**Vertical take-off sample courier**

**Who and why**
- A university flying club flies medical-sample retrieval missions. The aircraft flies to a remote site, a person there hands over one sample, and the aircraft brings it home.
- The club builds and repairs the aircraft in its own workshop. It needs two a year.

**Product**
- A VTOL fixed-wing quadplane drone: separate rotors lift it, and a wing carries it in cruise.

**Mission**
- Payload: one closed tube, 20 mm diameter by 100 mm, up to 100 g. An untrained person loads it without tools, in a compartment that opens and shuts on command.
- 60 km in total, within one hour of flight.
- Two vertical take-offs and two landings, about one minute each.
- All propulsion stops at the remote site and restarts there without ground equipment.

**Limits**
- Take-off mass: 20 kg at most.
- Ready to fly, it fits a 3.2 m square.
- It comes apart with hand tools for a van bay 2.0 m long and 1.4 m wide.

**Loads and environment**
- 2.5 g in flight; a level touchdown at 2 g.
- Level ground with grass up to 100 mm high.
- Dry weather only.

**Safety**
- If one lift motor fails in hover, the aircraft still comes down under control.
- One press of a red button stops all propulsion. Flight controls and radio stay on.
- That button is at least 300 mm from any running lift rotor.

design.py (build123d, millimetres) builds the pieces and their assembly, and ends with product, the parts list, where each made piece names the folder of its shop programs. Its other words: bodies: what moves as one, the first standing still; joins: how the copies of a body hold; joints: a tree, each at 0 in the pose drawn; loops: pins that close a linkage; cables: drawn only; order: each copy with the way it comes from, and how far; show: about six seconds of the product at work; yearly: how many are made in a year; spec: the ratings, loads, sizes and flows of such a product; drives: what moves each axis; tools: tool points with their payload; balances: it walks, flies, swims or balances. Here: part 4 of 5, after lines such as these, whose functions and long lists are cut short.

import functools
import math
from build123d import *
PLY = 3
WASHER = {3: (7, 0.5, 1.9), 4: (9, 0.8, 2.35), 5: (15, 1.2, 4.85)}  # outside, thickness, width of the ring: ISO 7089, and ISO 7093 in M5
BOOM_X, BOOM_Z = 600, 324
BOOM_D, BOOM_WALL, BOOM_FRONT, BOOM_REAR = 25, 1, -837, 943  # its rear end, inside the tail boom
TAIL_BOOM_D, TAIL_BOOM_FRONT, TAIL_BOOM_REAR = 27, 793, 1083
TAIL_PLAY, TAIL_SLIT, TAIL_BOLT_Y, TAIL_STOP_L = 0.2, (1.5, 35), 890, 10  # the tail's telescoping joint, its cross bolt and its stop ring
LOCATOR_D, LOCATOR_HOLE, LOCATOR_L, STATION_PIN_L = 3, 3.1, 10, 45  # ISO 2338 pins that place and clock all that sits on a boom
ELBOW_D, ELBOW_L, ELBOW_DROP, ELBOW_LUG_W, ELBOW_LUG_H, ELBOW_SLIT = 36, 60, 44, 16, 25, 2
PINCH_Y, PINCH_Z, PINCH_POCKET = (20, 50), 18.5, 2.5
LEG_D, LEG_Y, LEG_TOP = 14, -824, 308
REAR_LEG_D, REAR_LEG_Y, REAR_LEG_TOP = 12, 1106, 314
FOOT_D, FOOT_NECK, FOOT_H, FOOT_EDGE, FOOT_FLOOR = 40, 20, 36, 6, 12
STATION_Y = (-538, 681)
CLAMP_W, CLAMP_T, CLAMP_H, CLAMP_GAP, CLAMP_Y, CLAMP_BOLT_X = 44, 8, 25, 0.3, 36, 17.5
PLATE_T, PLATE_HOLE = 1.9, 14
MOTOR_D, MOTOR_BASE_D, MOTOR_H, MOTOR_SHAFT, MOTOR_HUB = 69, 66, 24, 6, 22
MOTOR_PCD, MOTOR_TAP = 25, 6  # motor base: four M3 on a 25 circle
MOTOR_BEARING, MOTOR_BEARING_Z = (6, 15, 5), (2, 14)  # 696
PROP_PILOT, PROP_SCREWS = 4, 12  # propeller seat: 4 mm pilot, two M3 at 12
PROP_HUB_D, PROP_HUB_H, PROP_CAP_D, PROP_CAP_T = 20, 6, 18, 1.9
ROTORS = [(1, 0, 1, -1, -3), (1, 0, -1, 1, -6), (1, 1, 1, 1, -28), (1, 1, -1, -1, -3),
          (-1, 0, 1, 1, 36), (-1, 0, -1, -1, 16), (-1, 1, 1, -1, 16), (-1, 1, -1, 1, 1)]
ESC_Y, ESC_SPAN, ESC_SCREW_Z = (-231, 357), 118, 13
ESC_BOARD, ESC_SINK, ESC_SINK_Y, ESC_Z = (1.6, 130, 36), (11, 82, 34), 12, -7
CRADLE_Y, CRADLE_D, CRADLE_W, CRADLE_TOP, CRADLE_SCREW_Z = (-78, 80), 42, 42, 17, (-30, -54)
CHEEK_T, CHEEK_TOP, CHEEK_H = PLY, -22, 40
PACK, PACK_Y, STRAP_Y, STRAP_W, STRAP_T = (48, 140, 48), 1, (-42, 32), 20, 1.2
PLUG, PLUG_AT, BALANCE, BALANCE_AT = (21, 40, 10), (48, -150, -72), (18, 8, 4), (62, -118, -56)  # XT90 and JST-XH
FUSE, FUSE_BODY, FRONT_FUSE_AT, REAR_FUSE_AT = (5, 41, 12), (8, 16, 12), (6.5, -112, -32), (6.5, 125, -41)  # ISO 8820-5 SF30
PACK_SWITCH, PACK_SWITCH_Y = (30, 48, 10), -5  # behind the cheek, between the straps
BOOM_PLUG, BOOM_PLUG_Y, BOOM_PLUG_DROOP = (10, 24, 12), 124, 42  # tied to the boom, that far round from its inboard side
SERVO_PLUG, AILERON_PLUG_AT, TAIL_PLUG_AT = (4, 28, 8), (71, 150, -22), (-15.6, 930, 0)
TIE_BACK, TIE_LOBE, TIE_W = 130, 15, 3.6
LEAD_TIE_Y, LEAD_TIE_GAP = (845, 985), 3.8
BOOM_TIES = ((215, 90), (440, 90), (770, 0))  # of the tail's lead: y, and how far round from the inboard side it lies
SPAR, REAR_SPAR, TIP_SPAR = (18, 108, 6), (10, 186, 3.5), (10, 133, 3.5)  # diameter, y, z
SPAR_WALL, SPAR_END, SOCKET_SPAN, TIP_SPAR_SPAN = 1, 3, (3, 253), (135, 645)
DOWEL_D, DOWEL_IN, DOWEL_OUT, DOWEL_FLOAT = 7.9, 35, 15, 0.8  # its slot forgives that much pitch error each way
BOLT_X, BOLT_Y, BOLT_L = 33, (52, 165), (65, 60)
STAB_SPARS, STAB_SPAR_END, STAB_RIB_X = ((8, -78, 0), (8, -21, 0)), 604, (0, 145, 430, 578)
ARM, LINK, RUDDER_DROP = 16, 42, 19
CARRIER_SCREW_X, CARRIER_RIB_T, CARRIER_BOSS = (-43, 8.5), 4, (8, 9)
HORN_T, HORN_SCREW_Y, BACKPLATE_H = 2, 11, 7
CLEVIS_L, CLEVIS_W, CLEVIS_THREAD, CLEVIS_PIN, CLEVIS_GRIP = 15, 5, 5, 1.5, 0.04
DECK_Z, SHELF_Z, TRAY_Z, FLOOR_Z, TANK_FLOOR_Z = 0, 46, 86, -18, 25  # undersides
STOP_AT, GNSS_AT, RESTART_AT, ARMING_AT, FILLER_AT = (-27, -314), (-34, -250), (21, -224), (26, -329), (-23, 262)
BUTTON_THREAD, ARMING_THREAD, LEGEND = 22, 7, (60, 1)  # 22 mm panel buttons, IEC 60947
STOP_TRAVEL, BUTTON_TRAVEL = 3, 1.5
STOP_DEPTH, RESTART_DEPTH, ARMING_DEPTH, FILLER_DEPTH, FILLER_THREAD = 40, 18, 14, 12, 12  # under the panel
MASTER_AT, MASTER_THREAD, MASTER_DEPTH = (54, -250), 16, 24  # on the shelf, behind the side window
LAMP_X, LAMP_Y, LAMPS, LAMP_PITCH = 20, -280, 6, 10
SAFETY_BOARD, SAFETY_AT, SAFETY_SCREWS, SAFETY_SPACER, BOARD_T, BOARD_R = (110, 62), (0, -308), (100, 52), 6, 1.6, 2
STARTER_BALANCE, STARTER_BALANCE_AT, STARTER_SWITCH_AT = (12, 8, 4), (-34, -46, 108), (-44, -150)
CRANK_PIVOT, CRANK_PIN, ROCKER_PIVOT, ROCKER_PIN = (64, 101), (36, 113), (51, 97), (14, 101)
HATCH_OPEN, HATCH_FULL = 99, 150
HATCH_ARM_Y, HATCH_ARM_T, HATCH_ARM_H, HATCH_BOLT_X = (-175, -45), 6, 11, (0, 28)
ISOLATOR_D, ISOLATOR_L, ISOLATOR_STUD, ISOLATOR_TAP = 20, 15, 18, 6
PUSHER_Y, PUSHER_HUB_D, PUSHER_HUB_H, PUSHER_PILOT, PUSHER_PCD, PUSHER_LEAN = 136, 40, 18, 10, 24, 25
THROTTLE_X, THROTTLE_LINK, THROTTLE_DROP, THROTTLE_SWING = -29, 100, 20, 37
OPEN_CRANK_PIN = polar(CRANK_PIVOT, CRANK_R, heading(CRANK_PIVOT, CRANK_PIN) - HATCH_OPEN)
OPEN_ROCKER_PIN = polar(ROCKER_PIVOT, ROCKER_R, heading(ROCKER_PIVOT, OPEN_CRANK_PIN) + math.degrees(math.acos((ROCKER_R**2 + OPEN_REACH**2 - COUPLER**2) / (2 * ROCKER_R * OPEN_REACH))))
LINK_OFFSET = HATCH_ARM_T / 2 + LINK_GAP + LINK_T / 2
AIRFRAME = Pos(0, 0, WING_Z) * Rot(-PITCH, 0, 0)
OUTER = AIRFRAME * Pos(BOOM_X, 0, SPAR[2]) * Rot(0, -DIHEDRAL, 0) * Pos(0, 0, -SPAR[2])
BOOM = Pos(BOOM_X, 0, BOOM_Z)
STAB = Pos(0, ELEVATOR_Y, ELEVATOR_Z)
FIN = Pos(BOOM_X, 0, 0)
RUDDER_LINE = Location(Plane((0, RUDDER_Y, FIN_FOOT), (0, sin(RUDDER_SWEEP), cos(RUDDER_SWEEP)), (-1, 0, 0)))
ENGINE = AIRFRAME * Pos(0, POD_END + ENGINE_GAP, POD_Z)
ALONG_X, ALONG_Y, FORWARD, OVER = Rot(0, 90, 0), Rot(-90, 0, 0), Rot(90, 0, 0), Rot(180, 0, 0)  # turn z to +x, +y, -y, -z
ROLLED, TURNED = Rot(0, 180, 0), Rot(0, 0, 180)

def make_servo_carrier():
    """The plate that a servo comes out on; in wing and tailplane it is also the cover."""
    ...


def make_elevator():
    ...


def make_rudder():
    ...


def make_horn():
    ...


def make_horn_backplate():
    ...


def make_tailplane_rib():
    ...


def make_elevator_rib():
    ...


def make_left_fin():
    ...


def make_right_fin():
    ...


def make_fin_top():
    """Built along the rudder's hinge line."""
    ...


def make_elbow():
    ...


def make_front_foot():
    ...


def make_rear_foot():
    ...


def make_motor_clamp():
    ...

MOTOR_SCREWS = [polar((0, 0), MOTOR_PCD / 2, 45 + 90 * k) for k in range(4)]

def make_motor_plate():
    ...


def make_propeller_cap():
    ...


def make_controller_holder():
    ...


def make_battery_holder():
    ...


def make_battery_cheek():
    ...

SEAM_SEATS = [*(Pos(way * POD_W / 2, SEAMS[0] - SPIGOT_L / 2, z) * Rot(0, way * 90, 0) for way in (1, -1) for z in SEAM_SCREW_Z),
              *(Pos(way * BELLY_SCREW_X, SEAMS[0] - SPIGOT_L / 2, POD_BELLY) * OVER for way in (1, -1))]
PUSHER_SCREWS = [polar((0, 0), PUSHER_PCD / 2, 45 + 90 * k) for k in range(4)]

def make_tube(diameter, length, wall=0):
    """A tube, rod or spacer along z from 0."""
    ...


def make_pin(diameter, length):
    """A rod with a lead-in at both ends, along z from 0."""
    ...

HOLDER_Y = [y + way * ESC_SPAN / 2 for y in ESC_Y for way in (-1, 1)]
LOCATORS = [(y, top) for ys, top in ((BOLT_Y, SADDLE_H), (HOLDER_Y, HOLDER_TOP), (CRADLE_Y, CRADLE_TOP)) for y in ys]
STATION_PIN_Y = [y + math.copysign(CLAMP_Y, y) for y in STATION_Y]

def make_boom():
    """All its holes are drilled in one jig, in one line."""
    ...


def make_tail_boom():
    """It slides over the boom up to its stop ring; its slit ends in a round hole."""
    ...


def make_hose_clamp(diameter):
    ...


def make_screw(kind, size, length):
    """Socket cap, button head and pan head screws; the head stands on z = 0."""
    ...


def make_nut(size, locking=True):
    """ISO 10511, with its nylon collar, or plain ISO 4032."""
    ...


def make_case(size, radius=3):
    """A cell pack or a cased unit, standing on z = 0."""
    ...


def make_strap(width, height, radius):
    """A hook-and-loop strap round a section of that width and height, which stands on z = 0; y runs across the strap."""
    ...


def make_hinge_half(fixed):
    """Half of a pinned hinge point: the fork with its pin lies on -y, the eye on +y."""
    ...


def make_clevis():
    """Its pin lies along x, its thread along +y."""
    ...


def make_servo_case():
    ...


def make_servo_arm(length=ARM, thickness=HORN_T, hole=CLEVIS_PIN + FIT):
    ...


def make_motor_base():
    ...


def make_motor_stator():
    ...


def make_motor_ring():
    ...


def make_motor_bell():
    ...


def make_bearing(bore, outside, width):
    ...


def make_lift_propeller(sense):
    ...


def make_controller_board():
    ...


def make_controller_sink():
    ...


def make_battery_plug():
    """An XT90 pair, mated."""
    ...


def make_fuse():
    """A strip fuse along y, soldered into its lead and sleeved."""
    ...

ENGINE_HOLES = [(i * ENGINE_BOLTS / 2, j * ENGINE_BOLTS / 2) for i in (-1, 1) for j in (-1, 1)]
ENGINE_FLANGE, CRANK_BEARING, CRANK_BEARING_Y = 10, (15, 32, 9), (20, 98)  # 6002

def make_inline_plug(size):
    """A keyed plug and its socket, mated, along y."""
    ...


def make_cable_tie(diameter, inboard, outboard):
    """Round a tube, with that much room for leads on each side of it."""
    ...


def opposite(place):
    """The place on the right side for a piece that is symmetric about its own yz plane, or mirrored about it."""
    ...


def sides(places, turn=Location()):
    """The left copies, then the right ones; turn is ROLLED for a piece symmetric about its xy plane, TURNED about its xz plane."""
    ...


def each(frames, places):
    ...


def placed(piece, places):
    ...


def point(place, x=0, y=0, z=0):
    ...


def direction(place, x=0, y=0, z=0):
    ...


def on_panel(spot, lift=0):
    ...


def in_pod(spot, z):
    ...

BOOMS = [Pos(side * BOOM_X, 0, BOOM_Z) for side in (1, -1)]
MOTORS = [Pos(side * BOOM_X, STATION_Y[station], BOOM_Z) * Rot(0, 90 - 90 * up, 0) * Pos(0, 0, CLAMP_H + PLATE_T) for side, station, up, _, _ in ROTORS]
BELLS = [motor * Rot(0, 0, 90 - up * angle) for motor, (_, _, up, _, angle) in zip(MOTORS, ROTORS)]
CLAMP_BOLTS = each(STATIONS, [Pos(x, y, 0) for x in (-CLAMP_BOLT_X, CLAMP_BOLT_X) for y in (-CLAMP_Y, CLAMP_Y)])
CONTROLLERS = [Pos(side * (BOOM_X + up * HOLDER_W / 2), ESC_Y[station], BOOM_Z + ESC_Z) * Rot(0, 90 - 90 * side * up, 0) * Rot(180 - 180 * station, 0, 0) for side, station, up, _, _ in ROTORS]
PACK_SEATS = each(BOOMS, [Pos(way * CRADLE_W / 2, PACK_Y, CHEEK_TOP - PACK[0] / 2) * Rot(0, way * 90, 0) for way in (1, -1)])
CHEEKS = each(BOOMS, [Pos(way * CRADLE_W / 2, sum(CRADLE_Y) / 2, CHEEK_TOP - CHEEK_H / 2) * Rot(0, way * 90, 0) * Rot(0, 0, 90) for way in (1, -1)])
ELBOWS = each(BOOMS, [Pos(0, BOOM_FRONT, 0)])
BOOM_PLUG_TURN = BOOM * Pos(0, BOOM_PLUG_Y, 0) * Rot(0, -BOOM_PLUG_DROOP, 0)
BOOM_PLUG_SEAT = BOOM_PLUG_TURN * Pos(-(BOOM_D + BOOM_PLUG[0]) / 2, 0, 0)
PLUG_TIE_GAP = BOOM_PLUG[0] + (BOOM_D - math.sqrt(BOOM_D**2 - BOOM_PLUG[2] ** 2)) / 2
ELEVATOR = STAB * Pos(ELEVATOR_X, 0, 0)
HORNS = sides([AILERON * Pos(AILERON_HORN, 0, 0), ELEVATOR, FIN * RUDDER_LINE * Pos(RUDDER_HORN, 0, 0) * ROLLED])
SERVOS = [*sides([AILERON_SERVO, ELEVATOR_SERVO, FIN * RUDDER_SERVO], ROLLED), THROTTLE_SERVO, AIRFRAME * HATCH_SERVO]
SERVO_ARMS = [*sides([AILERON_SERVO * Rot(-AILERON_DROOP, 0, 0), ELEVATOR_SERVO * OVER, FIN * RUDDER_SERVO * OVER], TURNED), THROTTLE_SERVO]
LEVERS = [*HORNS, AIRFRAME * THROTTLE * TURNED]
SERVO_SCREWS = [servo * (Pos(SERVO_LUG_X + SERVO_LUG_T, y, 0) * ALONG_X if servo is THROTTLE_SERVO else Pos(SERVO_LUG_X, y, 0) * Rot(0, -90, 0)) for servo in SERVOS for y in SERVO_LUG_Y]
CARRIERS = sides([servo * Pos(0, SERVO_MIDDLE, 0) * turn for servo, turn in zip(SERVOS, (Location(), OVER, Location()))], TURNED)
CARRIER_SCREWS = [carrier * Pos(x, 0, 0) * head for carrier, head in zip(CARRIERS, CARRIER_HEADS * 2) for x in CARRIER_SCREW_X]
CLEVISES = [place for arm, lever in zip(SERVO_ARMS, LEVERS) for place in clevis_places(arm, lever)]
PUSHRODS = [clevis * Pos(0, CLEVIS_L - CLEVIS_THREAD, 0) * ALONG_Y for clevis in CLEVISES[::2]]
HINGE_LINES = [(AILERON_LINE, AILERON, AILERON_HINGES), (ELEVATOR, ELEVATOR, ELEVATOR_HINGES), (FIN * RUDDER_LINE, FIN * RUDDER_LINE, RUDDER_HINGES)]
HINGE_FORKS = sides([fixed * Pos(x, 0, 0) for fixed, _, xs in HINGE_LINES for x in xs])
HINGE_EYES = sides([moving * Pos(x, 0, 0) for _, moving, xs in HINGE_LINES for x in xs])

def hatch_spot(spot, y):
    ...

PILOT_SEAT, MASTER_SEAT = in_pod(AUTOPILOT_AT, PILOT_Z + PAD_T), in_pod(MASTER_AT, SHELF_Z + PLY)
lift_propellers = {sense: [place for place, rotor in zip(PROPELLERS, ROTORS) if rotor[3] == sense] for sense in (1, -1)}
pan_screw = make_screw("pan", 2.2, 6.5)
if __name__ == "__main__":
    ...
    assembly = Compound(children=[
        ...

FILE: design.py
        *placed(make_tailplane_rib(), [STAB * Pos(x, 0, 0) for x in (*STAB_RIB_X, *(-x for x in STAB_RIB_X[1:]))]),  # Tailplane rib
        *placed(make_elevator_rib(), sides([ELEVATOR * Pos(-x, 0, 0) for x in CARRIER_SCREW_X[::-1]])),  # Elevator rib
        *placed(make_tube(STAB_SPARS[0][0], 2 * STAB_SPAR_END, SPAR_WALL), [STAB * Pos(-STAB_SPAR_END, y, z) * ALONG_X for _, y, z in STAB_SPARS]),  # Tailplane spar
        *placed(make_elevator(), sides([ELEVATOR])),  # Elevator
        FIN * make_left_fin(),  # Left fin-1
        opposite(FIN) * make_right_fin(),  # Right fin-1
        *placed(make_fin_top(), sides([FIN * RUDDER_LINE], ROLLED)),  # Fin top
        *placed(make_rudder(), sides([FIN * RUDDER_LINE], ROLLED)),  # Rudder
        *placed(make_hinge_half(True), HINGE_FORKS),  # Hinge fork
        *placed(make_hinge_half(False), HINGE_EYES),  # Hinge eye
        *placed(make_horn(), HORNS),  # Horn
        *placed(make_horn_backplate(), HORNS),  # Horn backplate
        *placed(make_screw("pan", 2.9, 19), each(HORNS, [Pos(0, HORN_SCREW_Y, BACKPLATE_H)])),  # Horn screw
        *placed(make_servo_case(), SERVOS),  # Servo
        *placed(make_servo_arm(), SERVO_ARMS),  # Servo arm
        *placed(pan_screw, SERVO_SCREWS),  # Servo screw
        *placed(make_servo_carrier(), CARRIERS),  # Servo carrier
        *placed(make_screw("pan", 2.9, 9.5), CARRIER_SCREWS),  # Carrier screw
        *placed(make_clevis(), CLEVISES),  # Clevis
        *placed(make_tube(CLEVIS_PIN, CLEVIS_W), each(CLEVISES, [Pos(-CLEVIS_W / 2, 0, 0) * ALONG_X])),  # Clevis pin
        *placed(make_nut(2, False), each(CLEVISES, [Pos(0, CLEVIS_L, 0) * ALONG_Y])),  # Lock nut
        *placed(make_tube(2, LINK - 2 * (CLEVIS_L - CLEVIS_THREAD)), PUSHRODS[:6]),  # Pushrod
        PUSHRODS[6] * make_tube(2, THROTTLE_LINK - 2 * (CLEVIS_L - CLEVIS_THREAD)),  # Throttle rod-1

        *placed(make_boom(), BOOMS),  # Boom

        *placed(make_pin(LOCATOR_D, LOCATOR_L), each(BOOMS, [Pos(0, y, top - LOCATOR_L) for y, top in LOCATORS])),  # Locating pin
        *placed(make_pin(LOCATOR_D, STATION_PIN_L), each(BOOMS, [Pos(0, y, -STATION_PIN_L / 2) for y in STATION_PIN_Y])),  # Station pin
        *placed(make_tail_boom(), BOOMS),  # Tail boom
        *placed(make_tube(BOOM_D, TAIL_STOP_L, BOOM_WALL), each(BOOMS, [Pos(0, BOOM_REAR, 0) * ALONG_Y])),  # Tail stop
        *placed(make_screw("cap", 3, 35), each(BOOMS, [Pos(0, TAIL_BOLT_Y, TAIL_BOOM_D / 2)])),  # Tail bolt
        *placed(make_nut(3), each(BOOMS, [Pos(0, TAIL_BOLT_Y, -TAIL_BOOM_D / 2) * OVER])),  # Tail nut
        *placed(make_hose_clamp(TAIL_BOOM_D), each(BOOMS, [Pos(0, TAIL_BOOM_FRONT + 4, 0) * ALONG_Y])),  # Tail clamp
        *placed(make_hose_clamp(BOOM_D), each(BOOMS, [Pos(0, STATION_Y[0] - CLAMP_Y - CLAMP_T / 2, 0) * FORWARD])),  # Station collar
        *placed(make_elbow(), ELBOWS),  # Elbow
        *placed(make_tube(*WASHER[3]), each(ELBOWS, [Pos(-ELBOW_LUG_W / 2, y, PINCH_Z) * Rot(0, -90, 0) for y in PINCH_Y])),  # Pinch washer
        *placed(make_screw("cap", 3, 20), each(ELBOWS, [Pos(-ELBOW_LUG_W / 2 - WASHER[3][1], y, PINCH_Z) * Rot(0, -90, 0) for y in PINCH_Y])),  # Pinch bolt
        *placed(make_nut(3), each(ELBOWS, [Pos(ELBOW_LUG_W / 2 - PINCH_POCKET, y, PINCH_Z) * ALONG_X * Rot(0, 0, 90) for y in PINCH_Y])),  # Pinch nut
        *placed(make_tube(LEG_D, LEG_TOP - FOOT_FLOOR, 1), sides([Pos(BOOM_X, LEG_Y, FOOT_FLOOR)])),  # Front leg
        *placed(make_tube(REAR_LEG_D, REAR_LEG_TOP - FOOT_FLOOR, 1), sides([Pos(BOOM_X, REAR_LEG_Y, FOOT_FLOOR)])),  # Rear leg
        *placed(make_front_foot(), sides([Pos(BOOM_X, LEG_Y, 0)])),  # Front foot
        *placed(make_rear_foot(), sides([Pos(BOOM_X, REAR_LEG_Y, 0)])),  # Rear foot
        *placed(make_motor_clamp(), each(MOTORS, [Pos(0, y, -CLAMP_H - PLATE_T) for y in (-CLAMP_Y, CLAMP_Y)])),  # Motor clamp
        *placed(make_motor_plate(), each(MOTORS, [Pos(0, 0, -PLATE_T)])),  # Motor plate
        *placed(make_screw("cap", 3, 60), each(CLAMP_BOLTS, [Pos(0, 0, CLAMP_H + PLATE_T)])),  # Clamp bolt
        *placed(make_nut(3), each(CLAMP_BOLTS, [Pos(0, 0, -CLAMP_H - PLATE_T) * OVER])),  # Clamp nut
        *placed(make_motor_base(), MOTORS),  # Motor base
        *placed(make_motor_stator(), MOTORS),  # Motor stator
        *placed(make_bearing(*MOTOR_BEARING), each(MOTORS, [Pos(0, 0, z) for z in MOTOR_BEARING_Z])),  # Motor bearing
        *placed(make_motor_ring(), BELLS),  # Magnet ring
        *placed(make_motor_bell(), BELLS),  # Motor bell
        *placed(make_screw("cap", 3, 6), each(MOTORS, [Pos(*spot, -PLATE_T) * OVER for spot in MOTOR_SCREWS])),  # Motor screw
        *placed(make_lift_propeller(1), lift_propellers[1]),  # CCW propeller
        *placed(make_lift_propeller(-1), lift_propellers[-1]),  # CW propeller
        *placed(make_propeller_cap(), each(BELLS, [Pos(0, 0, MOTOR_H + PROP_HUB_H)])),  # Propeller cap
        *placed(make_screw("button", 3, 12), each(BELLS, [Pos(x, 0, MOTOR_H + PROP_HUB_H + PROP_CAP_T) for x in (-PROP_SCREWS / 2, PROP_SCREWS / 2)])),  # Propeller screw
        *placed(make_controller_holder(), each(BOOMS, [Pos(0, y, 0) for y in HOLDER_Y])),  # Controller holder
        *placed(make_controller_board(), CONTROLLERS),  # Controller
        *placed(make_controller_sink(), CONTROLLERS),  # Controller sink
        *placed(pan_screw, each(CONTROLLERS, [Pos(ESC_BOARD[0], i * ESC_SPAN / 2, j * ESC_SCREW_Z) * ALONG_X for i in (-1, 1) for j in (-1, 1)])),  # Controller screw
        *placed(make_battery_holder(), each(BOOMS, [Pos(0, y, 0) for y in CRADLE_Y])),  # Battery holder
        *placed(make_battery_cheek(), CHEEKS),  # Battery cheek
        *placed(make_screw("pan", 2.9, 9.5), each(CHEEKS, each([Pos(0, 0, CHEEK_T)], GridLocations(CRADLE_Y[1] - CRADLE_Y[0], CRADLE_SCREW_Z[0] - CRADLE_SCREW_Z[1], 2, 2).locations))),  # Cheek screw
        *placed(make_case(PACK, 5), each(PACK_SEATS, [Pos(0, 0, CHEEK_T)])),  # Lift battery
        *placed(make_strap(PACK[0], PACK[2] + CHEEK_T, 5), each(PACK_SEATS, [Pos(0, y - PACK_Y, 0) for y in STRAP_Y])),  # Pack strap
        *placed(make_battery_plug(), each(BOOMS, [Pos(way * PLUG_AT[0], *PLUG_AT[1:]) for way in (1, -1)])),  # Battery plug
        *placed(make_case(PACK_SWITCH, 1), [*each(PACK_SEATS, [Pos(0, PACK_SWITCH_Y - PACK_Y, 0) * OVER]), in_pod(STARTER_SWITCH_AT, FLOOR_Z + PLY)]),  # Pack switch
        *placed(make_fuse(), each(BOOMS, [Pos(way * x, y, z) for x, y, z in (FRONT_FUSE_AT, REAR_FUSE_AT) for way in (1, -1)])),  # Lift fuse
        *placed(make_case(BALANCE, 0.5), each(BOOMS, [Pos(way * BALANCE_AT[0], *BALANCE_AT[1:]) for way in (1, -1)])),  # Balance plug
        *placed(make_inline_plug(BOOM_PLUG), sides([BOOM_PLUG_SEAT], ROLLED)),  # Boom plug
        *placed(make_cable_tie(BOOM_D, PLUG_TIE_GAP, 0), sides([BOOM_PLUG_TURN], TURNED)),  # Plug tie
        *placed(make_cable_tie(BOOM_D, LEAD_TIE_GAP, 0), sides([BOOM * Pos(0, y, 0) * Rot(0, -angle, 0) for y, angle in BOOM_TIES], TURNED)),  # Boom tie
        *placed(make_inline_plug(SERVO_PLUG), sides([BOOM * Pos(*TAIL_PLUG_AT), BOOM * Pos(*AILERON_PLUG_AT) * FORWARD], ROLLED)),  # Servo plug
        *placed(make_cable_tie(BOOM_D, *[2 * TIE_LOBE - BOOM_D] * 2), each(BOOMS, [Pos(0, y - math.copysign(TIE_BACK, y), 0) for y in STATION_Y])),  # Cable tie
        *placed(make_cable_tie(TAIL_BOOM_D, LEAD_TIE_GAP, 0), sides([BOOM * Pos(0, y, 0) for y in LEAD_TIE_Y], TURNED)),  # Lead tie
    ])


GREY, BEIGE, ALUMINIUM = "#b8bdbc paint", "#d8bd94 plastic", "aluminium"
CARBON, BLACK, WHITE = "#1b1c1e plastic", "black plastic", "white plastic"
LIFT_MOTOR = "outrunner motor 6008, 320 rpm/V, 22.2 V 45 A 1000 W"
TWIN = "two-stroke petrol engine, twin cylinder 40 cm3, 3.3 kW at 8500 rpm, with 11.1 V 150 W starter motor"
SERVO = "digital wing servo 10 mm, metal gears 250:1, 160 deg, 7.4 V 1.2 A, 1.0 N m"
CONTROLLER = "brushless speed controller 22.2 V 60 A, opto-isolated input, starts only from zero throttle"  # its low-voltage cut-off is set off: the autopilot watches the packs, and lands
HINGE = "pinned hinge point 4 mm"
STOP, RESTART = "latching emergency stop button 22 mm, three normally closed contacts, 24 V 6 A", "push button 22 mm, normally open, 24 V 2 A"
ARMING, MASTER = "latching push button 7 mm, on-off, 24 V 1 A", "latching push button 16 mm, two poles, on-off, 24 V 15 A"
TIE = "cable tie 3.6 x 140"


def made(material, finish, *names):
    return {name: {"folder": name.lower().replace(" ", "_"), "material": material, "finish": finish} for name in names}


def bought(name, finish, material, grams, **more):
    return {"bought": name, "finish": finish, "material": material, "grams": grams, **more}


def standard(name, *names):
    return {piece: {"bought": name} for piece in names}


def carbon_tube(diameter, length, wall=1, worked=""):
    return bought(f"roll-wrapped carbon fibre tube {diameter} x {diameter - 2 * wall:g}, cut to {length}{worked}", CARBON, "carbon fibre", round(math.pi * (diameter - wall) * wall * length * 0.00155))


def strap(length):
    return bought(f"hook-and-loop strap {STRAP_W} x {length}", "black fabric", "fabric", round(length / 50), flexible=True)


def thread(size, pitch, start, end, male=False):
    return {"male": male, "d": size, "pitch": pitch, "from": list(start), "to": list(end)}


SKINS = [f"{side} {panel} {face} skin" for side in ("Left", "Right") for panel in ("centre", "outer") for face in ("upper", "lower")]
CENTRE_RIBS, OUTER_RIBS = [f"Centre rib {letter}" for letter in "ABCD"], [f"Outer rib {letter}" for letter in "ABCD"]
LEADING_EDGES, CENTRE_COMBS = [f"{side} {panel} leading edge" for side in ("Left", "Right") for panel in ("centre", "outer")], ["Front comb", "Rear comb"]

PIECES = {
    **made("PA12", GREY, "Wing bay", "Engine bay", "Sample bay", "Avionics bay", "Nose cone", "Left wing tip", "Right wing tip", "Left fin", "Right fin", "Fin top"),
    **made("plywood", GREY, *SKINS, "Tailplane upper skin", "Tailplane lower skin"),
    **made("cedar", GREY, *LEADING_EDGES, "Tailplane leading edge"),
    **made("aluminium 5052-H32", GREY, "Top panel", "Rear cover", "Radio cover", "Tank cover"),
    **made("cedar", GREY, "Aileron", "Elevator", "Rudder", "Fixed edge"),
    **made("cedar", "cedar", "Left wing web", "Right wing web", "Tailplane web", "Trailing wedge"),
    **made("plywood", "plywood", "Front frame", "Bay frame", "Hatch frame", "Tank frame", "Firewall", "Avionics deck", "Avionics shelf", "Sample tray", "Radio floor", "Tank floor", "Ignition shelf",
           "Autopilot plate", "Hatch arm", "Hatch crank", "Bolt pad", "Battery cheek", "Tailplane rib", *CENTRE_RIBS, *OUTER_RIBS, *CENTRE_COMBS, "Outer comb"),
    **made("PA12", BEIGE, "Left centre block", "Right centre block", "Left outer block", "Right outer block"),
    **made("PA12", WHITE, "Inner aileron rib", "Outer aileron rib", "Elevator rib", "Servo carrier", "Throttle bracket", "Hatch rocker", "Controller holder", "Starter well"),
    **made("PA12", BLACK, "Horn", "Horn backplate", "Sample holder"),
    **made("PA12", "#e8c21c plastic", "Battery holder"),
    **made("PETG", "#f2452a plastic", "Elbow"),
    **made("PA6", "#e6e3d8 plastic", "Front foot", "Rear foot"),
    **made("foam", "dark grey foam", "Sample liner"),
    **made("aluminium 5052-H32", ALUMINIUM, "Hatch", "Motor plate"),
    **made("aluminium 5052-H32", "black anodised aluminium", "Propeller cap"),
    **made("aluminium 6061-T6", ALUMINIUM, "Motor clamp", "Saddle", "Saddle cap", "Joiner", "Engine standoff", "Pusher washer"),
    **made("brass C360", "brass", "Hatch pin"),
    **made("FR4", "green", "Safety board", "Lamp board"),

    "Boom": carbon_tube(BOOM_D, BOOM_REAR - BOOM_FRONT, worked=" and drilled"),
    "Tail boom": carbon_tube(TAIL_BOOM_D, TAIL_BOOM_REAR - TAIL_BOOM_FRONT, (TAIL_BOOM_D - BOOM_D - TAIL_PLAY) / 2, ", slit and drilled"),  # telescoping tube
    "Tail stop": carbon_tube(BOOM_D, TAIL_STOP_L),
    "Front leg": carbon_tube(LEG_D, LEG_TOP - FOOT_FLOOR),
    "Rear leg": carbon_tube(REAR_LEG_D, REAR_LEG_TOP - FOOT_FLOOR),
    "Main spar": carbon_tube(SPAR[0], 2 * (BOOM_X - SPAR_END)),
    "Rear spar": carbon_tube(REAR_SPAR[0], 2 * (BOOM_X - SPAR_END)),
    "Outer spar": carbon_tube(SPAR[0], SOCKET_SPAN[1] - SOCKET_SPAN[0]),
    "Tip spar": carbon_tube(TIP_SPAR[0], TIP_SPAR_SPAN[1] - TIP_SPAR_SPAN[0]),
    "Tailplane spar": carbon_tube(STAB_SPARS[0][0], 2 * STAB_SPAR_END),
    "Wing dowel": bought("carbon fibre rod 5/16 inch (7.9), cut to 50", CARBON, "carbon fibre", 4),
    "Tail clamp": bought("worm-drive hose clamp 20-32, 8 wide", "stainless steel", "stainless steel 304", 9),
    "Station collar": bought("worm-drive hose clamp 20-32, 8 wide", "stainless steel", "stainless steel 304", 9),

    "Motor base": bought(LIFT_MOTOR, ALUMINIUM, "aluminium 6061-T6", 37, threads=[thread(3, 0.5, (*spot, 0), (*spot, MOTOR_TAP)) for spot in MOTOR_SCREWS]),
    "Motor stator": bought(LIFT_MOTOR, "copper", "copper", 112),
    "Motor bearing": bought(LIFT_MOTOR, "steel", "bearing steel 100Cr6", 4),
    "Magnet ring": bought(LIFT_MOTOR, "blackened steel", "mild steel S235", 54),
    "Motor bell": bought(LIFT_MOTOR, ALUMINIUM, "aluminium 6061-T6", 27, threads=[thread(3, 0.5, (x, 0, MOTOR_H), (x, 0, MOTOR_H - 4.5)) for x in (-PROP_SCREWS / 2, PROP_SCREWS / 2)]),
    "CCW propeller": bought("carbon propeller 20 x 6, anticlockwise", "#45474b plastic", "carbon fibre", 44),
    "CW propeller": bought("carbon propeller 20 x 6, clockwise", "#45474b plastic", "carbon fibre", 44),
    "Controller": bought(CONTROLLER, "#17603a plastic", "FR4", 28),
    "Controller sink": bought(CONTROLLER, ALUMINIUM, "aluminium 6061-T6", 35),
    "Lift battery": bought("lithium polymer pack 6S 22.2 V 4500 mAh 35C, with balance lead", "#e8c21c plastic", "PVC", 640),
    "Battery plug": bought("XT90-S anti-spark plug and socket, 90 A", "#f0a81e plastic", "PA6", 15),
    "Starter plug": bought("XT60 plug and socket, 60 A", "#f0a81e plastic", "PA6", 7),
    "Avionics plug": bought("XT30 plug and socket, 15 A", "#f0a81e plastic", "PA6", 2),
    "Pack switch": bought("solid-state pack switch 9 to 26 V 120 A, soft start, opto-isolated enable, with voltage and current sensor on CAN bus", BLACK, "FR4", 30),
    "Avionics fuse": bought("mini blade fuse 32 V 15 A, in a line holder", BLACK, "PA6", 3),
    "Ignition fuse": bought("mini blade fuse 32 V 3 A, in a line holder", BLACK, "PA6", 3),
    "Lift fuse": bought("strip fuse SF30 (MIDI) 32 V 60 A, in heat-shrink sleeve", "#a8231b plastic", "PA6", 6),
    "Balance plug": bought("JST-XH balance plug, 7 poles", WHITE, "PA6", 1),
    "Avionics balance plug": bought("JST-XH balance plug, 3 poles", WHITE, "PA6", 0.5),
    "Starter balance plug": bought("JST-XH balance plug, 4 poles", WHITE, "PA6", 0.6),
    "Boom plug": bought("keyed latching plug and socket, 18 poles, 3 A", BLACK, "PA6", 5),
    "Servo plug": bought("keyed servo plug and socket, 5 poles, 3 A", BLACK, "PA6", 1.5),
    **dict.fromkeys(("Cable tie", "Lead tie", "Boom tie", "Plug tie"), bought(TIE, BLACK, "PA6", 0.6, flexible=True)),
    "Pack strap": strap(250), "Nose strap": strap(200), "Tray strap": strap(200), "Tank strap": strap(450), "Ignition strap": strap(250),

    "Crankcase": bought(TWIN, "#9a9c9c paint", "aluminium A380", 330, threads=[thread(5, 0.8, (x, 0, z), (x, ENGINE_FLANGE, z)) for x, z in ENGINE_HOLES]),
    "Crankshaft": bought(TWIN, "steel", "alloy steel 42CrMo4", 340, threads=[thread(4, 0.7, (x, PUSHER_Y, z), (x, PUSHER_Y - 11, z)) for x, z in PUSHER_SCREWS]),
    "Crank bearing": bought(TWIN, "steel", "bearing steel 100Cr6", 30),
    "Cylinder": bought(TWIN, "#8f9191 paint", "aluminium A380", 150),
    "Plug cap": bought(TWIN, "stainless steel", "stainless steel 304", 25),
    "Silencer": bought(TWIN, ALUMINIUM, "aluminium 6061-T6", 48),
    "Intake block": bought(TWIN, BLACK, "bakelite", 30),
    "Carburettor": bought(TWIN, "#7e8180 paint", "aluminium A380", 85),
    "Throttle lever": bought(TWIN, "steel", "steel DC01", 3),
    "Starter": bought(TWIN, "blackened steel", "mild steel S235", 230),
    "Pusher": bought("composite pusher propeller 20 x 8", "#eeeeec paint", "carbon fibre", 105),
    "Ignition": bought("electronic ignition for a twin, 6 to 14 V 1 A, with Hall pickup and tachometer output", ALUMINIUM, "aluminium 6061-T6", 150),
    "Kill switch": bought("opto-isolated ignition kill switch 14 V 3 A, with supply filter and isolated tachometer line; off without a signal", BLACK, "ABS", 14),
    "Engine isolator": bought("silicone bobbin mount 20 x 15, M5 stud and nut, 55 Shore A, to 200 C", "black rubber", "silicone", 14,
                              threads=[thread(5, 0.8, (0, 0, ISOLATOR_L), (0, 0, ISOLATOR_L + ISOLATOR_STUD), True), thread(5, 0.8, (0, 0, 0), (0, 0, ISOLATOR_TAP))]),
    "Starter controller": bought("starter motor controller 11.1 V 40 A, with fuse", BLACK, "ABS", 35),
    "Fuel tank": bought("petrol tank 1.4 litre with stopper, vent and felt filter clunk", "#e9e7dc plastic", "HDPE", 95),
    "Grommet": bought("grommet for a 12 mm hole in a 6 mm wall", "black rubber", "rubber NBR", 0.7),
    "Fuel filler": bought("fuel filler valve, panel mount", BLACK, "PA6", 6, threads=[thread(FILLER_THREAD, 1, (0, 0, 0), (0, 0, -FILLER_DEPTH), True)]),
    "Filler nut": bought("panel nut M12 x 1", BLACK, "PA6", 0.5, threads=[thread(FILLER_THREAD, 1, (0, 0, 0), (0, 0, 3))]),

    "Servo": bought(SERVO, BLACK, "aluminium 6061-T6", 26),
    "Servo arm": bought(SERVO, BLACK, "PA6-GF30", 2),
    "Hatch servo arm": bought(SERVO, BEIGE, "PA6-GF30", 3),
    "Hinge fork": bought(HINGE, WHITE, "PA6", 0.2),
    "Hinge eye": bought(HINGE, WHITE, "PA6", 0.2),
    "Clevis": bought("steel clevis M2", "steel", "mild steel S235", 1, threads=[thread(2, 0.4, (0, CLEVIS_L, 0), (0, 8, 0))]),
    "Clevis pin": bought("clevis pin 1.5 x 5", "steel", "steel C45", 0.1),  # it comes riveted in one leg of the sprung clevis, which is spread to let go
    "Pushrod": bought("threaded pushrod M2 x 22", "steel", "mild steel S235", 0.5, threads=[thread(2, 0.4, (0, 0, 0), (0, 0, 22), True)]),
    "Throttle rod": bought("threaded pushrod M2 x 80", "steel", "mild steel S235", 2, threads=[thread(2, 0.4, (0, 0, 0), (0, 0, 80), True)]),

    "Pitot tube": bought("pitot-static tube 4 mm", ALUMINIUM, "aluminium 6061-T6", 4),
    "Stop legend": bought("emergency stop legend disc 60 mm", "#ecd018 plastic", "PVC", 3),
    "Stop switch": bought(STOP, BLACK, "PA6", 24, threads=[thread(22, 1.5, (0, 0, -1), (0, 0, -12), True)]),
    "Stop mushroom": bought(STOP, "#d8402e plastic", "PA6", 10),
    "Restart switch": bought(RESTART, WHITE, "PC", 9, threads=[thread(22, 1.5, (0, 0, -1), (0, 0, -12), True)]),
    "Restart button": bought(RESTART, WHITE, "PC", 3),
    "Button nut": bought("panel nut M22 x 1.5", BLACK, "PA6", 1, threads=[thread(22, 1.5, (0, 0, 0), (0, 0, 4))]),
    "Master switch": bought(MASTER, "stainless steel", "stainless steel 304", 12, threads=[thread(MASTER_THREAD, 1, (0, 0, 0), (0, 0, -12), True)]),
    "Master button": bought(MASTER, "stainless steel", "stainless steel 304", 3),
    "Master nut": bought("panel nut M16 x 1", "steel", "mild steel S235", 2, threads=[thread(MASTER_THREAD, 1, (0, 0, 0), (0, 0, 3))]),
    "Arming switch": bought(ARMING, BLACK, "PA6", 2.5, threads=[thread(ARMING_THREAD, 0.75, (0, 0, 0), (0, 0, -ARMING_DEPTH), True)]),
    "Arming button": bought(ARMING, BLACK, "PA6", 0.5),
    "Arming nut": bought("panel nut M7 x 0.75", "steel", "mild steel S235", 0.5, threads=[thread(ARMING_THREAD, 0.75, (0, 0, 0), (0, 0, 2))]),
    "Signal plug": bought("latching crimp plug, 1.25 mm pitch, 1 A a pole", WHITE, "PA6", 0.4),
    "Supply plug": bought("latching crimp plug, 2 mm pitch, 3 A a pole", WHITE, "PA6", 0.5),
    "Loom plug": bought("latching crimp plug, 20 poles in two rows, 1.5 mm pitch, 2 A a pole", WHITE, "PA6", 0.8),
    "Lamp": {"bought": "LED 3", "finish": "#3c5a3c plastic"},
    "Satellite receiver": bought("satellite receiver with compass, 5 V 0.1 A", "#26272a plastic", "ABS", 45),
    "Autopilot": bought("autopilot with gyros, accelerometers, barometer, 16 outputs, CAN and I2C buses and two supply inputs, 5 V 0.5 A", BLACK, "ABS", 40),
    "Computer": bought("companion computer in a finned case, 5 V 5 W", WHITE, "aluminium 6061-T6", 130),
    "Camera": bought("USB camera with lens, 5 V 0.2 A", BLACK, "ABS", 35),
    "Rangefinder": bought("laser rangefinder, 5 V 0.15 A", BLACK, "ABS", 11),
    "Airspeed sensor": bought("differential pressure sensor, I2C, 5 V 5 mA", BLACK, "ABS", 4),
    "Telemetry radio": bought("telemetry radio 900 MHz with its aerial, 5 V 0.8 A", "#2c4a8a plastic", "ABS", 30),
    "Receiver": bought("control receiver 2.4 GHz with its aerials, 5 V 0.1 A", BLACK, "ABS", 15),
    "Avionics battery": bought("lithium polymer pack 2S 7.4 V 3500 mAh 20C, with balance lead", "#2c4a8a plastic", "PVC", 170),
    "Starter battery": bought("lithium polymer pack 3S 11.1 V 2200 mAh 30C, with balance lead", "#1fa04a plastic", "PVC", 190),
    "Damper": bought("self-adhesive hollow silicone damper 14 x 12, 30 Shore A, 0.5 N/mm", "black rubber", "silicone", 0.5),
    "Lamp spacer": bought("nylon spacer 6 x 3.2 x 3", WHITE, "PA6", 0.1),
    "Board standoff": bought("hexagon standoff M3 x 6, male-female", "brass", "brass C360", 1.2, threads=[thread(3, 0.5, (0, 0, 0), (0, 0, -8), True), thread(3, 0.5, (0, 0, SAFETY_SPACER), (0, 0, 1))]),
    "Engine washer": bought("large washer ISO 7093 M5", "steel", "mild steel S235", 1.5),

    **standard("TAPPING 2.2x6.5", "Side screw", "Cover screw", "Servo screw", "Controller screw"),
    **standard("TAPPING 2.9x9.5", "Cheek screw", "Carrier screw"), **standard("TAPPING 2.9x19", "Horn screw"),
    # Screws in tapped metal go in with medium threadlocker; the bolts have nylon-insert nuts
    **standard("ISO4762 M3x6", "Motor screw"), **standard("ISO4762 M4x30", "Pusher screw"), **standard("ISO4762 M5x12", "Engine bolt"),
    **standard("ISO7380 M3x12", "Propeller screw", "Lamp screw"), **standard("ISO7380 M3x6", "Board screw", "Seam screw"), **standard("INSERT M3x4", "Seam insert"),
    **standard(f"ISO4762 M4x{BOLT_L[0]}", "Front wing bolt"), **standard(f"ISO4762 M4x{BOLT_L[1]}", "Rear wing bolt"), **standard("ISO7089 M4", "Wing washer"),
    **standard("ISO4762 M3x20", "Pinch bolt"), **standard("ISO7089 M3", "Pinch washer"), **standard("ISO4762 M3x60", "Clamp bolt"),
    **standard("ISO7045 M2x16", "Hatch screw"), **standard("ISO10511 M2", "Hatch nut"), **standard("ISO4032 M2", "Lock nut"),
    **standard("ISO10511 M3", "Board nut", "Pinch nut", "Clamp nut", "Tail nut", "Striker nut"), **standard("ISO10511 M4", "Wing nut"),
    **standard("ISO4762 M3x35", "Tail bolt"), **standard("ISO4762 M3x8", "Hatch striker"), **standard("MAGNET 6x3", "Hatch magnet"),
    **standard(f"ISO2338 {LOCATOR_D}x{LOCATOR_L}", "Locating pin"), **standard(f"ISO2338 {LOCATOR_D}x{STATION_PIN_L}", "Station pin"),
}


def copies(piece, count, group=0):
    """The names of a piece's copies in one of its groups of that many."""
    return [f"{piece}-{group * count + k + 1}" for k in range(count)]


def one(piece, index=0):
    return f"{piece}-{index + 1}"


def hinge(name, place, axis, on="frame", **more):
    return {"name": name, "type": "hinge", "on": on, "moves": name, "at": point(place), "axis": direction(place, *axis), **more}


def push_button(name, place, travel, holds_by):
    return {**hinge(name, place, (0, 0, -1)), "type": "slide", "range": [0, travel], "holds_by": holds_by}


def glued(base, *others):
    """With epoxy, on keyed bare faces."""
    return [[other, base, "glue"] for other in others]


def taped(base, *others):
    return glued(base, *others)  # double-sided foam tape, which lets go for a change


X, Y, Z = (1, 0, 0), (0, 1, 0), (0, 0, 1)
SIDES = ("Left", "Right")
ROTOR_NAMES = [f"{'left' if side > 0 else 'right'} {('front', 'rear')[station]} {'upper' if up > 0 else 'lower'} rotor" for side, station, up, _, _ in ROTORS]
PROPELLER_NAMES = [one("CCW propeller" if rotor[3] > 0 else "CW propeller", [r[3] for r in ROTORS[:k]].count(rotor[3])) for k, rotor in enumerate(ROTORS)]
SURFACES = [(f"{side.lower()} {kind.lower()}", one(kind, s), swing) for s, side in enumerate(SIDES) for kind, swing in (("Aileron", 20), ("Elevator", 25), ("Rudder", 25))]
HINGE_COUNTS = [len(xs) for _, _, xs in HINGE_LINES] * 2


def hinge_points(half, surface):
    return [one(half, sum(HINGE_COUNTS[:surface]) + k) for k in range(HINGE_COUNTS[surface])]


def pushrod(k):
    return one("Pushrod", k) if k < 6 else "Throttle rod-1"


BODIES, JOINTS, LOOPS, DRIVES, JOINS = {"frame": ["Wing bay-1"]}, [], [], [], []

for k, name in enumerate(ROTOR_NAMES):
    BODIES[name] = [one("Motor bell", k), one("Magnet ring", k), PROPELLER_NAMES[k], one("Propeller cap", k), *copies("Propeller screw", 2, k)]
    JOINTS.append({**hinge(name, MOTORS[k], Z), "axis": [0, 0, ROTORS[k][3]]})
    DRIVES.append({"joint": name, "by": [one("Motor stator", k), one("Magnet ring", k)], "rated": 0.8, "peak": 1.3, "speed": 36000, "brake": False})

BODIES["pusher"] = ["Crankshaft-1", "Pusher-1", "Pusher washer-1", *copies("Pusher screw", 4)]
JOINTS.append(hinge("pusher", ENGINE * Pos(0, PUSHER_Y, 0), (0, -1, 0)))
DRIVES.append({"joint": "pusher", "by": ["Crankcase-1", "Crankshaft-1"], "rated": 3, "peak": 3.7, "speed": 51000, "brake": False})

# Each servo works its surface through a parallelogram, one to one; the drive and the range stand at the surface's hinge
for k, (name, surface, swing) in enumerate([*SURFACES, ("throttle", "Throttle lever-1", THROTTLE_SWING)]):
    BODIES[name] = [surface, *hinge_points("Hinge eye", k), one("Horn", k), one("Horn backplate", k), one("Horn screw", k)] if k < 6 else [surface]
    BODIES[f"{name} servo"] = [one("Servo arm", k)]
    BODIES[f"{name} rod"] = [pushrod(k), *copies("Clevis", 2, k), *copies("Clevis pin", 2, k), *copies("Lock nut", 2, k)]
    JOINTS += [hinge(name, LEVERS[k], X, range=[-swing, swing]), hinge(f"{name} servo", SERVO_ARMS[k], X), hinge(f"{name} rod", CLEVISES[2 * k], X, f"{name} servo")]
    LOOPS.append({"between": [f"{name} rod", name], "at": point(CLEVISES[2 * k + 1]), "axis": direction(LEVERS[k], *X)})
    DRIVES.append({"joint": name, "by": [one("Servo", k), one("Servo arm", k)], "rated": 0.6, "peak": 1.0, "speed": 400, "brake": False})
    JOINS += [[pin, clevis, "press"] for pin, clevis in zip(copies("Clevis pin", 2, k), copies("Clevis", 2, k))]  # riveted by the clevis's maker
    if k < 6:
        JOINS += glued(surface, *hinge_points("Hinge eye", k), one("Horn", k))

BODIES |= {"hatch crank": ["Hatch servo arm-1"], "hatch": ["Hatch-1", *copies("Hatch arm", 2), *copies("Hatch screw", 4), *copies("Hatch nut", 4), *copies("Hatch pin", 4),
                                                          *copies("Hatch striker", 2), *copies("Striker nut", 2)],
           "front rocker": ["Hatch rocker-1"], "rear rocker": ["Hatch rocker-2"], "rear crank": ["Hatch crank-1"], "stop button": ["Stop mushroom-1"],
           "restart button": ["Restart button-1"], "arming button": ["Arming button-1"], "master button": ["Master button-1"]}
JOINTS += [hinge("hatch crank", hatch_spot(CRANK_PIVOT, HATCH_ARM_Y[0] + LINK_OFFSET), Y, range=[-HATCH_OPEN, HATCH_FULL - HATCH_OPEN]),
           hinge("hatch", hatch_spot(OPEN_CRANK_PIN, HATCH_ARM_Y[0] + LINK_OFFSET), Y, "hatch crank"),
           hinge("front rocker", hatch_spot(ROCKER_PIVOT, HATCH_ARM_Y[0] - LINK_OFFSET), Y),
           hinge("rear rocker", hatch_spot(ROCKER_PIVOT, HATCH_ARM_Y[1] + LINK_OFFSET), Y),
           hinge("rear crank", hatch_spot(CRANK_PIVOT, HATCH_ARM_Y[1] - LINK_OFFSET), Y),
           push_button("stop button", on_panel(STOP_AT), STOP_TRAVEL, ["Stop mushroom-1", "Stop switch-1"]),
           push_button("arming button", on_panel(ARMING_AT), BUTTON_TRAVEL, ["Arming button-1", "Arming switch-1"]),
           push_button("master button", MASTER_SEAT, BUTTON_TRAVEL, ["Master button-1", "Master switch-1"]),
           push_button("restart button", on_panel(RESTART_AT), BUTTON_TRAVEL, ["Restart button-1", "Restart switch-1"])]  # it doesn't latch: the switch's own spring holds it out
LOOPS += [{"between": [link, "hatch"], "at": point(hatch_spot(pin, y)), "axis": direction(AIRFRAME, *Y)} for link, pin, y in
          (("front rocker", OPEN_ROCKER_PIN, HATCH_ARM_Y[0] - LINK_OFFSET), ("rear rocker", OPEN_ROCKER_PIN, HATCH_ARM_Y[1] + LINK_OFFSET), ("rear crank", OPEN_CRANK_PIN, HATCH_ARM_Y[1] - LINK_OFFSET))]
DRIVES.append({"joint": "hatch crank", "by": ["Servo-8", "Hatch servo arm-1"], "rated": 0.6, "peak": 1.0, "speed": 400, "brake": False})

JOINS += [*glued("Avionics bay-1", "Front frame-1", "Bay frame-1"), *glued("Front frame-1", "Avionics deck-1", "Avionics shelf-1"), *glued("Bay frame-1", "Avionics deck-1", "Avionics shelf-1"),
          *glued("Sample bay-1", "Hatch frame-1", "Sample tray-1", "Radio floor-1", "Hatch pin-5", "Hatch pin-6", "Hatch pin-7", *copies("Hatch magnet", 2)), *glued("Hatch frame-1", "Sample tray-1"),
          *glued("Hatch arm-1", "Hatch pin-1", "Hatch pin-3"), *glued("Hatch arm-2", "Hatch pin-2", "Hatch pin-4"),
          *glued("Wing bay-1", "Tank frame-1", "Tank floor-1", "Main spar-1", "Rear spar-1"), *glued("Firewall-1", "Engine bay-1", "Throttle bracket-1", "Starter well-1", "Ignition shelf-1"),
          *glued("Wing bay-1", "Engine bay-1", "Sample bay-1"), *glued("Sample bay-1", "Avionics bay-1"), *[[insert, "Avionics bay-1", "press"] for insert in copies("Seam insert", len(SEAM_SEATS))],
          *glued("Nose cone-1", "Pitot tube-1"), *glued("Sample holder-1", "Sample tray-1", *copies("Sample liner", 2)), *taped("Top panel-1", "Satellite receiver-1"), *taped("Firewall-1", "Kill switch-1"),
          *taped("Avionics deck-1", "Computer-1", "Camera-1", "Airspeed sensor-1"), *taped("Avionics shelf-1", *copies("Damper", 4)), *taped("Autopilot plate-1", "Autopilot-1", *copies("Damper", 4)),
          *taped("Radio floor-1", "Rangefinder-1", "Telemetry radio-1", "Receiver-1", "Starter controller-1", "Pack switch-5", "Ignition fuse-1"),
          *[join for k in range(2) for join in taped(one("Avionics battery", k), one("Avionics fuse", k))], *[join for k in range(4) for join in taped(one("Battery cheek", k), one("Pack switch", k))],
          *[[lamp, "Lamp board-1", "solder"] for lamp in copies("Lamp", LAMPS)]]
JOINS += [[band, held, "tie"] for piece, pair in (("Nose strap", (*copies("Avionics battery", 2), "Avionics deck-1")), ("Tray strap", ("Starter battery-1", "Sample tray-1")), ("Tank strap", ("Fuel tank-1", "Tank floor-1")))
          for band in copies(piece, 2) for held in pair]
JOINS += [[band, one(held, k), "tie"] for k in range(4) for band in copies("Pack strap", 2, k) for held in ("Lift battery", "Battery cheek")]
JOINS += [["Ignition strap-1", held, "tie"] for held in ("Ignition-1", "Ignition shelf-1")]

# In every panel both skins are bonded to the leading edge and to the rear web or wedge, which closes its torsion box
STAB_SKINS = ["Tailplane upper skin-1", "Tailplane lower skin-1"]
STAB_RIBS = [*copies("Tailplane rib", 2 * len(STAB_RIB_X) - 1), *copies("Elevator rib", 4)]
JOINS += [join for base in (*STAB_SKINS, "Tailplane leading edge-1", "Tailplane web-1", *copies("Tailplane spar", 2)) for join in glued(base, *STAB_RIBS)]
JOINS += glued("Tailplane leading edge-1", *STAB_SKINS) + glued("Tailplane web-1", *STAB_SKINS, *hinge_points("Hinge fork", 1), *hinge_points("Hinge fork", 4))

for s, side in enumerate(SIDES):
    centre = [*(one(rib_name, s) for rib_name in CENTRE_RIBS), f"{side} centre block-1"]
    outer = [f"{side} outer block-1", *(one(rib_name, s) for rib_name in ("Inner aileron rib", *OUTER_RIBS, "Outer aileron rib")), f"{side} wing tip-1"]
    centre_skins, skins = ([f"{side} {panel} {face} skin-1" for face in ("upper", "lower")] for panel in ("centre", "outer"))
    centre_strips = [f"{side} centre leading edge-1", one("Trailing wedge", s), *(one(name, s) for name in CENTRE_COMBS)]
    JOINS += [join for base in (*centre_skins, *centre_strips, "Main spar-1", "Rear spar-1") for join in glued(base, *centre)]
    JOINS += [join for base in (*skins, f"{side} outer leading edge-1", f"{side} wing web-1") for join in glued(base, *outer)] + glued(one("Outer comb", s), *outer[:-1])
    JOINS += [join for base in centre_skins for join in glued(base, *centre_strips)] + [join for base in skins for join in glued(base, f"{side} outer leading edge-1", one("Outer comb", s))]
    JOINS += [*glued(f"{side} wing web-1", *skins, one("Fixed edge", s), *hinge_points("Hinge fork", 3 * s)), *glued(one("Outer spar", s), *outer[:3], one("Joiner", s)),
              *glued(one("Tip spar", s), *outer[1:-1]), *glued("Rear spar-1", one("Wing dowel", s)),
              *glued(f"{side} fin-1", one("Fin top", s), one("Tail boom", s), one("Rear leg", s), *copies("Tailplane spar", 2), *hinge_points("Hinge fork", 3 * s + 2)[:2]),
              *glued(one("Fin top", s), *hinge_points("Hinge fork", 3 * s + 2)[2:]),
              *glued(one("Boom", s), *copies("Controller holder", 4, s), *copies("Battery holder", 2, s), *copies("Saddle", 2, s)), *glued(one("Tail boom", s), one("Tail stop", s)),
              *([pin, seat, "glue"] for pin, seat in zip(copies("Locating pin", len(LOCATORS), s), copies("Saddle", 2, s) + copies("Controller holder", 4, s) + copies("Battery holder", 2, s))),
              *glued(one("Front leg", s), one("Elbow", s), one("Front foot", s)), *glued(one("Rear leg", s), one("Rear foot", s)),
              *([one("Station pin", 2 * s + station), one("Motor clamp", 8 * s + 5 * station), "glue"] for station in (0, 1))]
    JOINS += [[piece, one("Boom", s), "clamp"] for piece in (one("Elbow", s), one("Station collar", s), one("Tail boom", s), *copies("Motor clamp", 8, s), *copies("Saddle cap", 2, s))]
    JOINS += [[one("Tail clamp", s), one("Tail boom", s), "clamp"], *[[tie, one("Boom", s), "tie"] for tie in (*copies("Cable tie", 2, s), *copies("Boom tie", len(BOOM_TIES), s), one("Plug tie", s))],
              [one("Plug tie", s), one("Boom plug", s), "tie"], *[[tie, one("Tail boom", s), "tie"] for tie in copies("Lead tie", 2, s)]]


# Order of assembly

def put(names, frame, way, travel):
    return [{"put": [names] if isinstance(names, str) else list(names), "from": direction(frame, *way), "travel": travel}]


def first(*names):
    return [{"put": list(names)}]


def singly(names, frames, way, travel):
    return [step for name, frame in zip(names, frames) for step in put(name, frame, way, travel)]


def group(name, steps):
    return [{"group": name, "steps": steps}]


def strapped(names):
    return [{"put": [name], "in_place": "tied"} for name in names]


WORLD, DOWN, AHEAD = Location(), (0, 0, -1), (0, -1, 0)


def fit_servo(k, frame, way, travel):
    return [*put([one("Servo", k), one("Servo arm", k) if k < 7 else "Hatch servo arm-1"], frame, way, travel), *put(copies("Servo screw", 2, k), SERVO_SCREWS[2 * k], Z, 8)]


def fit_carrier(k):
    """The servo is screwed on its carrier on the bench, and the carrier on the finished wing, tailplane or fin."""
    name, head = f"carrier {k + 1}", CARRIER_SCREWS[2 * k]
    return [*group(name, first(one("Servo carrier", k)) + fit_servo(k, CARRIERS[k], Z, 30)), *put(f"@{name}", head, Z, 20), *put(copies("Carrier screw", 2, k), head, Z, 12)]


def made_up_pushrod(k):
    return group(f"pushrod {k + 1}", first(pushrod(k)) + [step for piece in ("Lock nut", "Clevis") for step in singly(copies(piece, 2, k), CLEVISES[2 * k:], AHEAD, 8)])


def fit_pushrod(k):
    return [*made_up_pushrod(k), *put(f"@pushrod {k + 1}", SERVO_ARMS[k], DOWN, 12), *put(copies("Clevis pin", 2, k), SERVO_ARMS[k], X, 6)]


def fit_surface(k):
    """The hinge points go into the surface, the horn on it, and the whole into its rear web."""
    name, surface, _ = SURFACES[k]
    steps = first(surface)
    for fork, eye in zip(hinge_points("Hinge fork", k), hinge_points("Hinge eye", k)):
        steps += put([fork, eye], HORNS[k], AHEAD, 16)
    steps += put(one("Horn", k), HORNS[k], DOWN, 10) + put(one("Horn backplate", k), HORNS[k], Z, 10) + put(one("Horn screw", k), HORNS[k], Z, 22)
    return group(name, steps) + put(f"@{name}", HINGE_FORKS[sum(HINGE_COUNTS[:k])], Y, 20)


def centre_panel(s):
    """The ribs are bonded on the spars while all lies open, then the combs and edges, and the skins last."""
    side, out = SIDES[s], (1 - 2 * s, 0, 0)
    return [*singly([*(one(name, s) for name in CENTRE_RIBS), f"{side} centre block-1"], [AIRFRAME] * 5, out, 530), *put(one("Wing dowel", s), AIRFRAME, out, DOWEL_IN + 2),
            *put([one(name, s) for name in CENTRE_COMBS], AIRFRAME, Z, 30), *put(f"{side} centre leading edge-1", AIRFRAME, AHEAD, 20), *put(one("Trailing wedge", s), AIRFRAME, Y, 20),
            *put(f"{side} centre lower skin-1", WORLD, DOWN, 40), *put(f"{side} centre upper skin-1", WORLD, Z, 40)]


def outer_panel(s):
    """The joiner's glue cures with the panel plugged on the waxed main spar and bolted down, which clocks its bend."""
    side, frame, out, inward = SIDES[s], sides([OUTER])[s], (1 - 2 * s, 0, 0), (2 * s - 1, 0, 0)
    ribs = [one(name, s) for name in OUTER_RIBS]
    steps = [*first(one("Tip spar", s)), *singly([one("Outer aileron rib", s), one("Inner aileron rib", s), ribs[0]], [frame] * 3, inward, 180), *singly(ribs[1:], [frame] * 3, out, 270),
             *put(one("Outer spar", s), frame, inward, 260), *put(f"{side} outer block-1", frame, inward, 50),
             *put(f"{side} wing web-1", frame, Y, 20), *put(f"{side} wing tip-1", frame, out, 20),
             *put(one("Outer comb", s), frame, Z, 30), *put(f"{side} outer leading edge-1", frame, AHEAD, 20),
             *put(f"{side} outer lower skin-1", WORLD, DOWN, 40), *put(f"{side} outer upper skin-1", WORLD, Z, 40),
             *put(one("Joiner", s), frame, inward, 150), *put(one("Fixed edge", s), frame, Y, 10), *fit_carrier(3 * s), *fit_surface(3 * s), *fit_pushrod(3 * s)]
    return group(f"{side} outer panel", steps) + put(f"@{side} outer panel", AIRFRAME, out, 150)


def lift_unit(k):
    """A motor on its plate."""
    motor = [one(name, k) for name in ("Motor base", "Motor stator", "Magnet ring", "Motor bell")] + copies("Motor bearing", 2, k)
    return group(f"lift unit {k + 1}", first(*motor) + put(one("Motor plate", k), MOTORS[k], DOWN, 10) + put(copies("Motor screw", 4, k), MOTORS[k], DOWN, 10))


def boom(s):
    holders, cradles = copies("Controller holder", 4, s), copies("Battery holder", 2, s)
    steps = first(one("Boom", s))
    steps += singly([cradles[0], holders[1], holders[0], one("Station collar", s), one("Elbow", s)], [WORLD] * 5, AHEAD, 800) + singly([cradles[1], *holders[2:]], [WORLD] * 3, Y, 900)
    steps += put(copies("Pinch nut", 2, s), WORLD, X, 20) + put(copies("Pinch washer", 2, s), WORLD, (-1, 0, 0), 15) + put(copies("Pinch bolt", 2, s), WORLD, (-1, 0, 0), 30)
    steps += put(one("Front leg", s), WORLD, DOWN, 35) + put(one("Front foot", s), WORLD, DOWN, 30)
    for k in range(4 * s, 4 * s + 4):
        steps += put(copies("Motor clamp", 2, k), MOTORS[k], Z, 20) + put(one("Station pin", k // 2), MOTORS[k], Z, 50) * (k % 2) + lift_unit(k) + put(f"@lift unit {k + 1}", MOTORS[k], Z, 20)
        steps += put([one("Controller", k), one("Controller sink", k)], CONTROLLERS[k], X, 20) + put(copies("Controller screw", 4, k), CONTROLLERS[k], X, 10)
    steps += put(copies("Clamp bolt", 8, s), WORLD, Z, 65) + put(copies("Clamp nut", 8, s), WORLD, DOWN, 12) + put(copies("Saddle", 2, s), WORLD, Z, 20)
    steps += put(copies("Locating pin", len(LOCATORS), s), WORLD, Z, 15)
    return [*group(f"{SIDES[s]} boom", steps), *put(f"@{SIDES[s]} boom", WORLD, DOWN, 80), *put(copies("Saddle cap", 2, s), WORLD, DOWN, 20),
            *put(copies("Bolt pad", 4, s), WORLD, Z, 10), *put(copies("Wing washer", 4, s), WORLD, Z, 10),
            *put(copies("Front wing bolt", 2, s) + copies("Rear wing bolt", 2, s), WORLD, Z, 75), *put(copies("Wing nut", 4, s), WORLD, DOWN, 15)]


def fin(s):
    side, k = SIDES[s], 3 * s + 2
    steps = [*first(f"{side} fin-1"), *put(one("Fin top", s), WORLD, Z, 20), *fit_carrier(k), *fit_surface(k), *fit_pushrod(k),
             *put(one("Rear leg", s), WORLD, DOWN, 240), *put(one("Rear foot", s), WORLD, DOWN, 30), *put(one("Tail boom", s), WORLD, AHEAD, 55),
             *put(one("Tail stop", s), WORLD, AHEAD, 165), *put(one("Tail clamp", s), WORLD, AHEAD, 20)]
    return group(f"{side} fin", steps) + put(f"@{side} fin", WORLD, (1 - 2 * s, 0, 0), 30)


def tail():
    steps = first(*copies("Tailplane spar", 2)) + put("Tailplane rib-1", WORLD, X, 620)
    for s in (0, 1):
        out, ribs = (1 - 2 * s, 0, 0), [one("Tailplane rib", 3 * s + k) for k in (1, 2, 3)]
        steps += singly([ribs[0], *copies("Elevator rib", 2, s), *ribs[1:]], [WORLD] * 5, out, 480)
    steps += put("Tailplane web-1", WORLD, Y, 20) + put("Tailplane leading edge-1", WORLD, AHEAD, 20) + put("Tailplane lower skin-1", WORLD, DOWN, 30) + put("Tailplane upper skin-1", WORLD, Z, 30)
    steps += [step for k in (1, 4) for step in fit_carrier(k) + fit_surface(k) + fit_pushrod(k)] + fin(0) + fin(1)
    return group("tail", steps) + put("@tail", WORLD, Y, 160) + put(copies("Tail bolt", 2), WORLD, Z, 40) + put(copies("Tail nut", 2), WORLD, DOWN, 12)
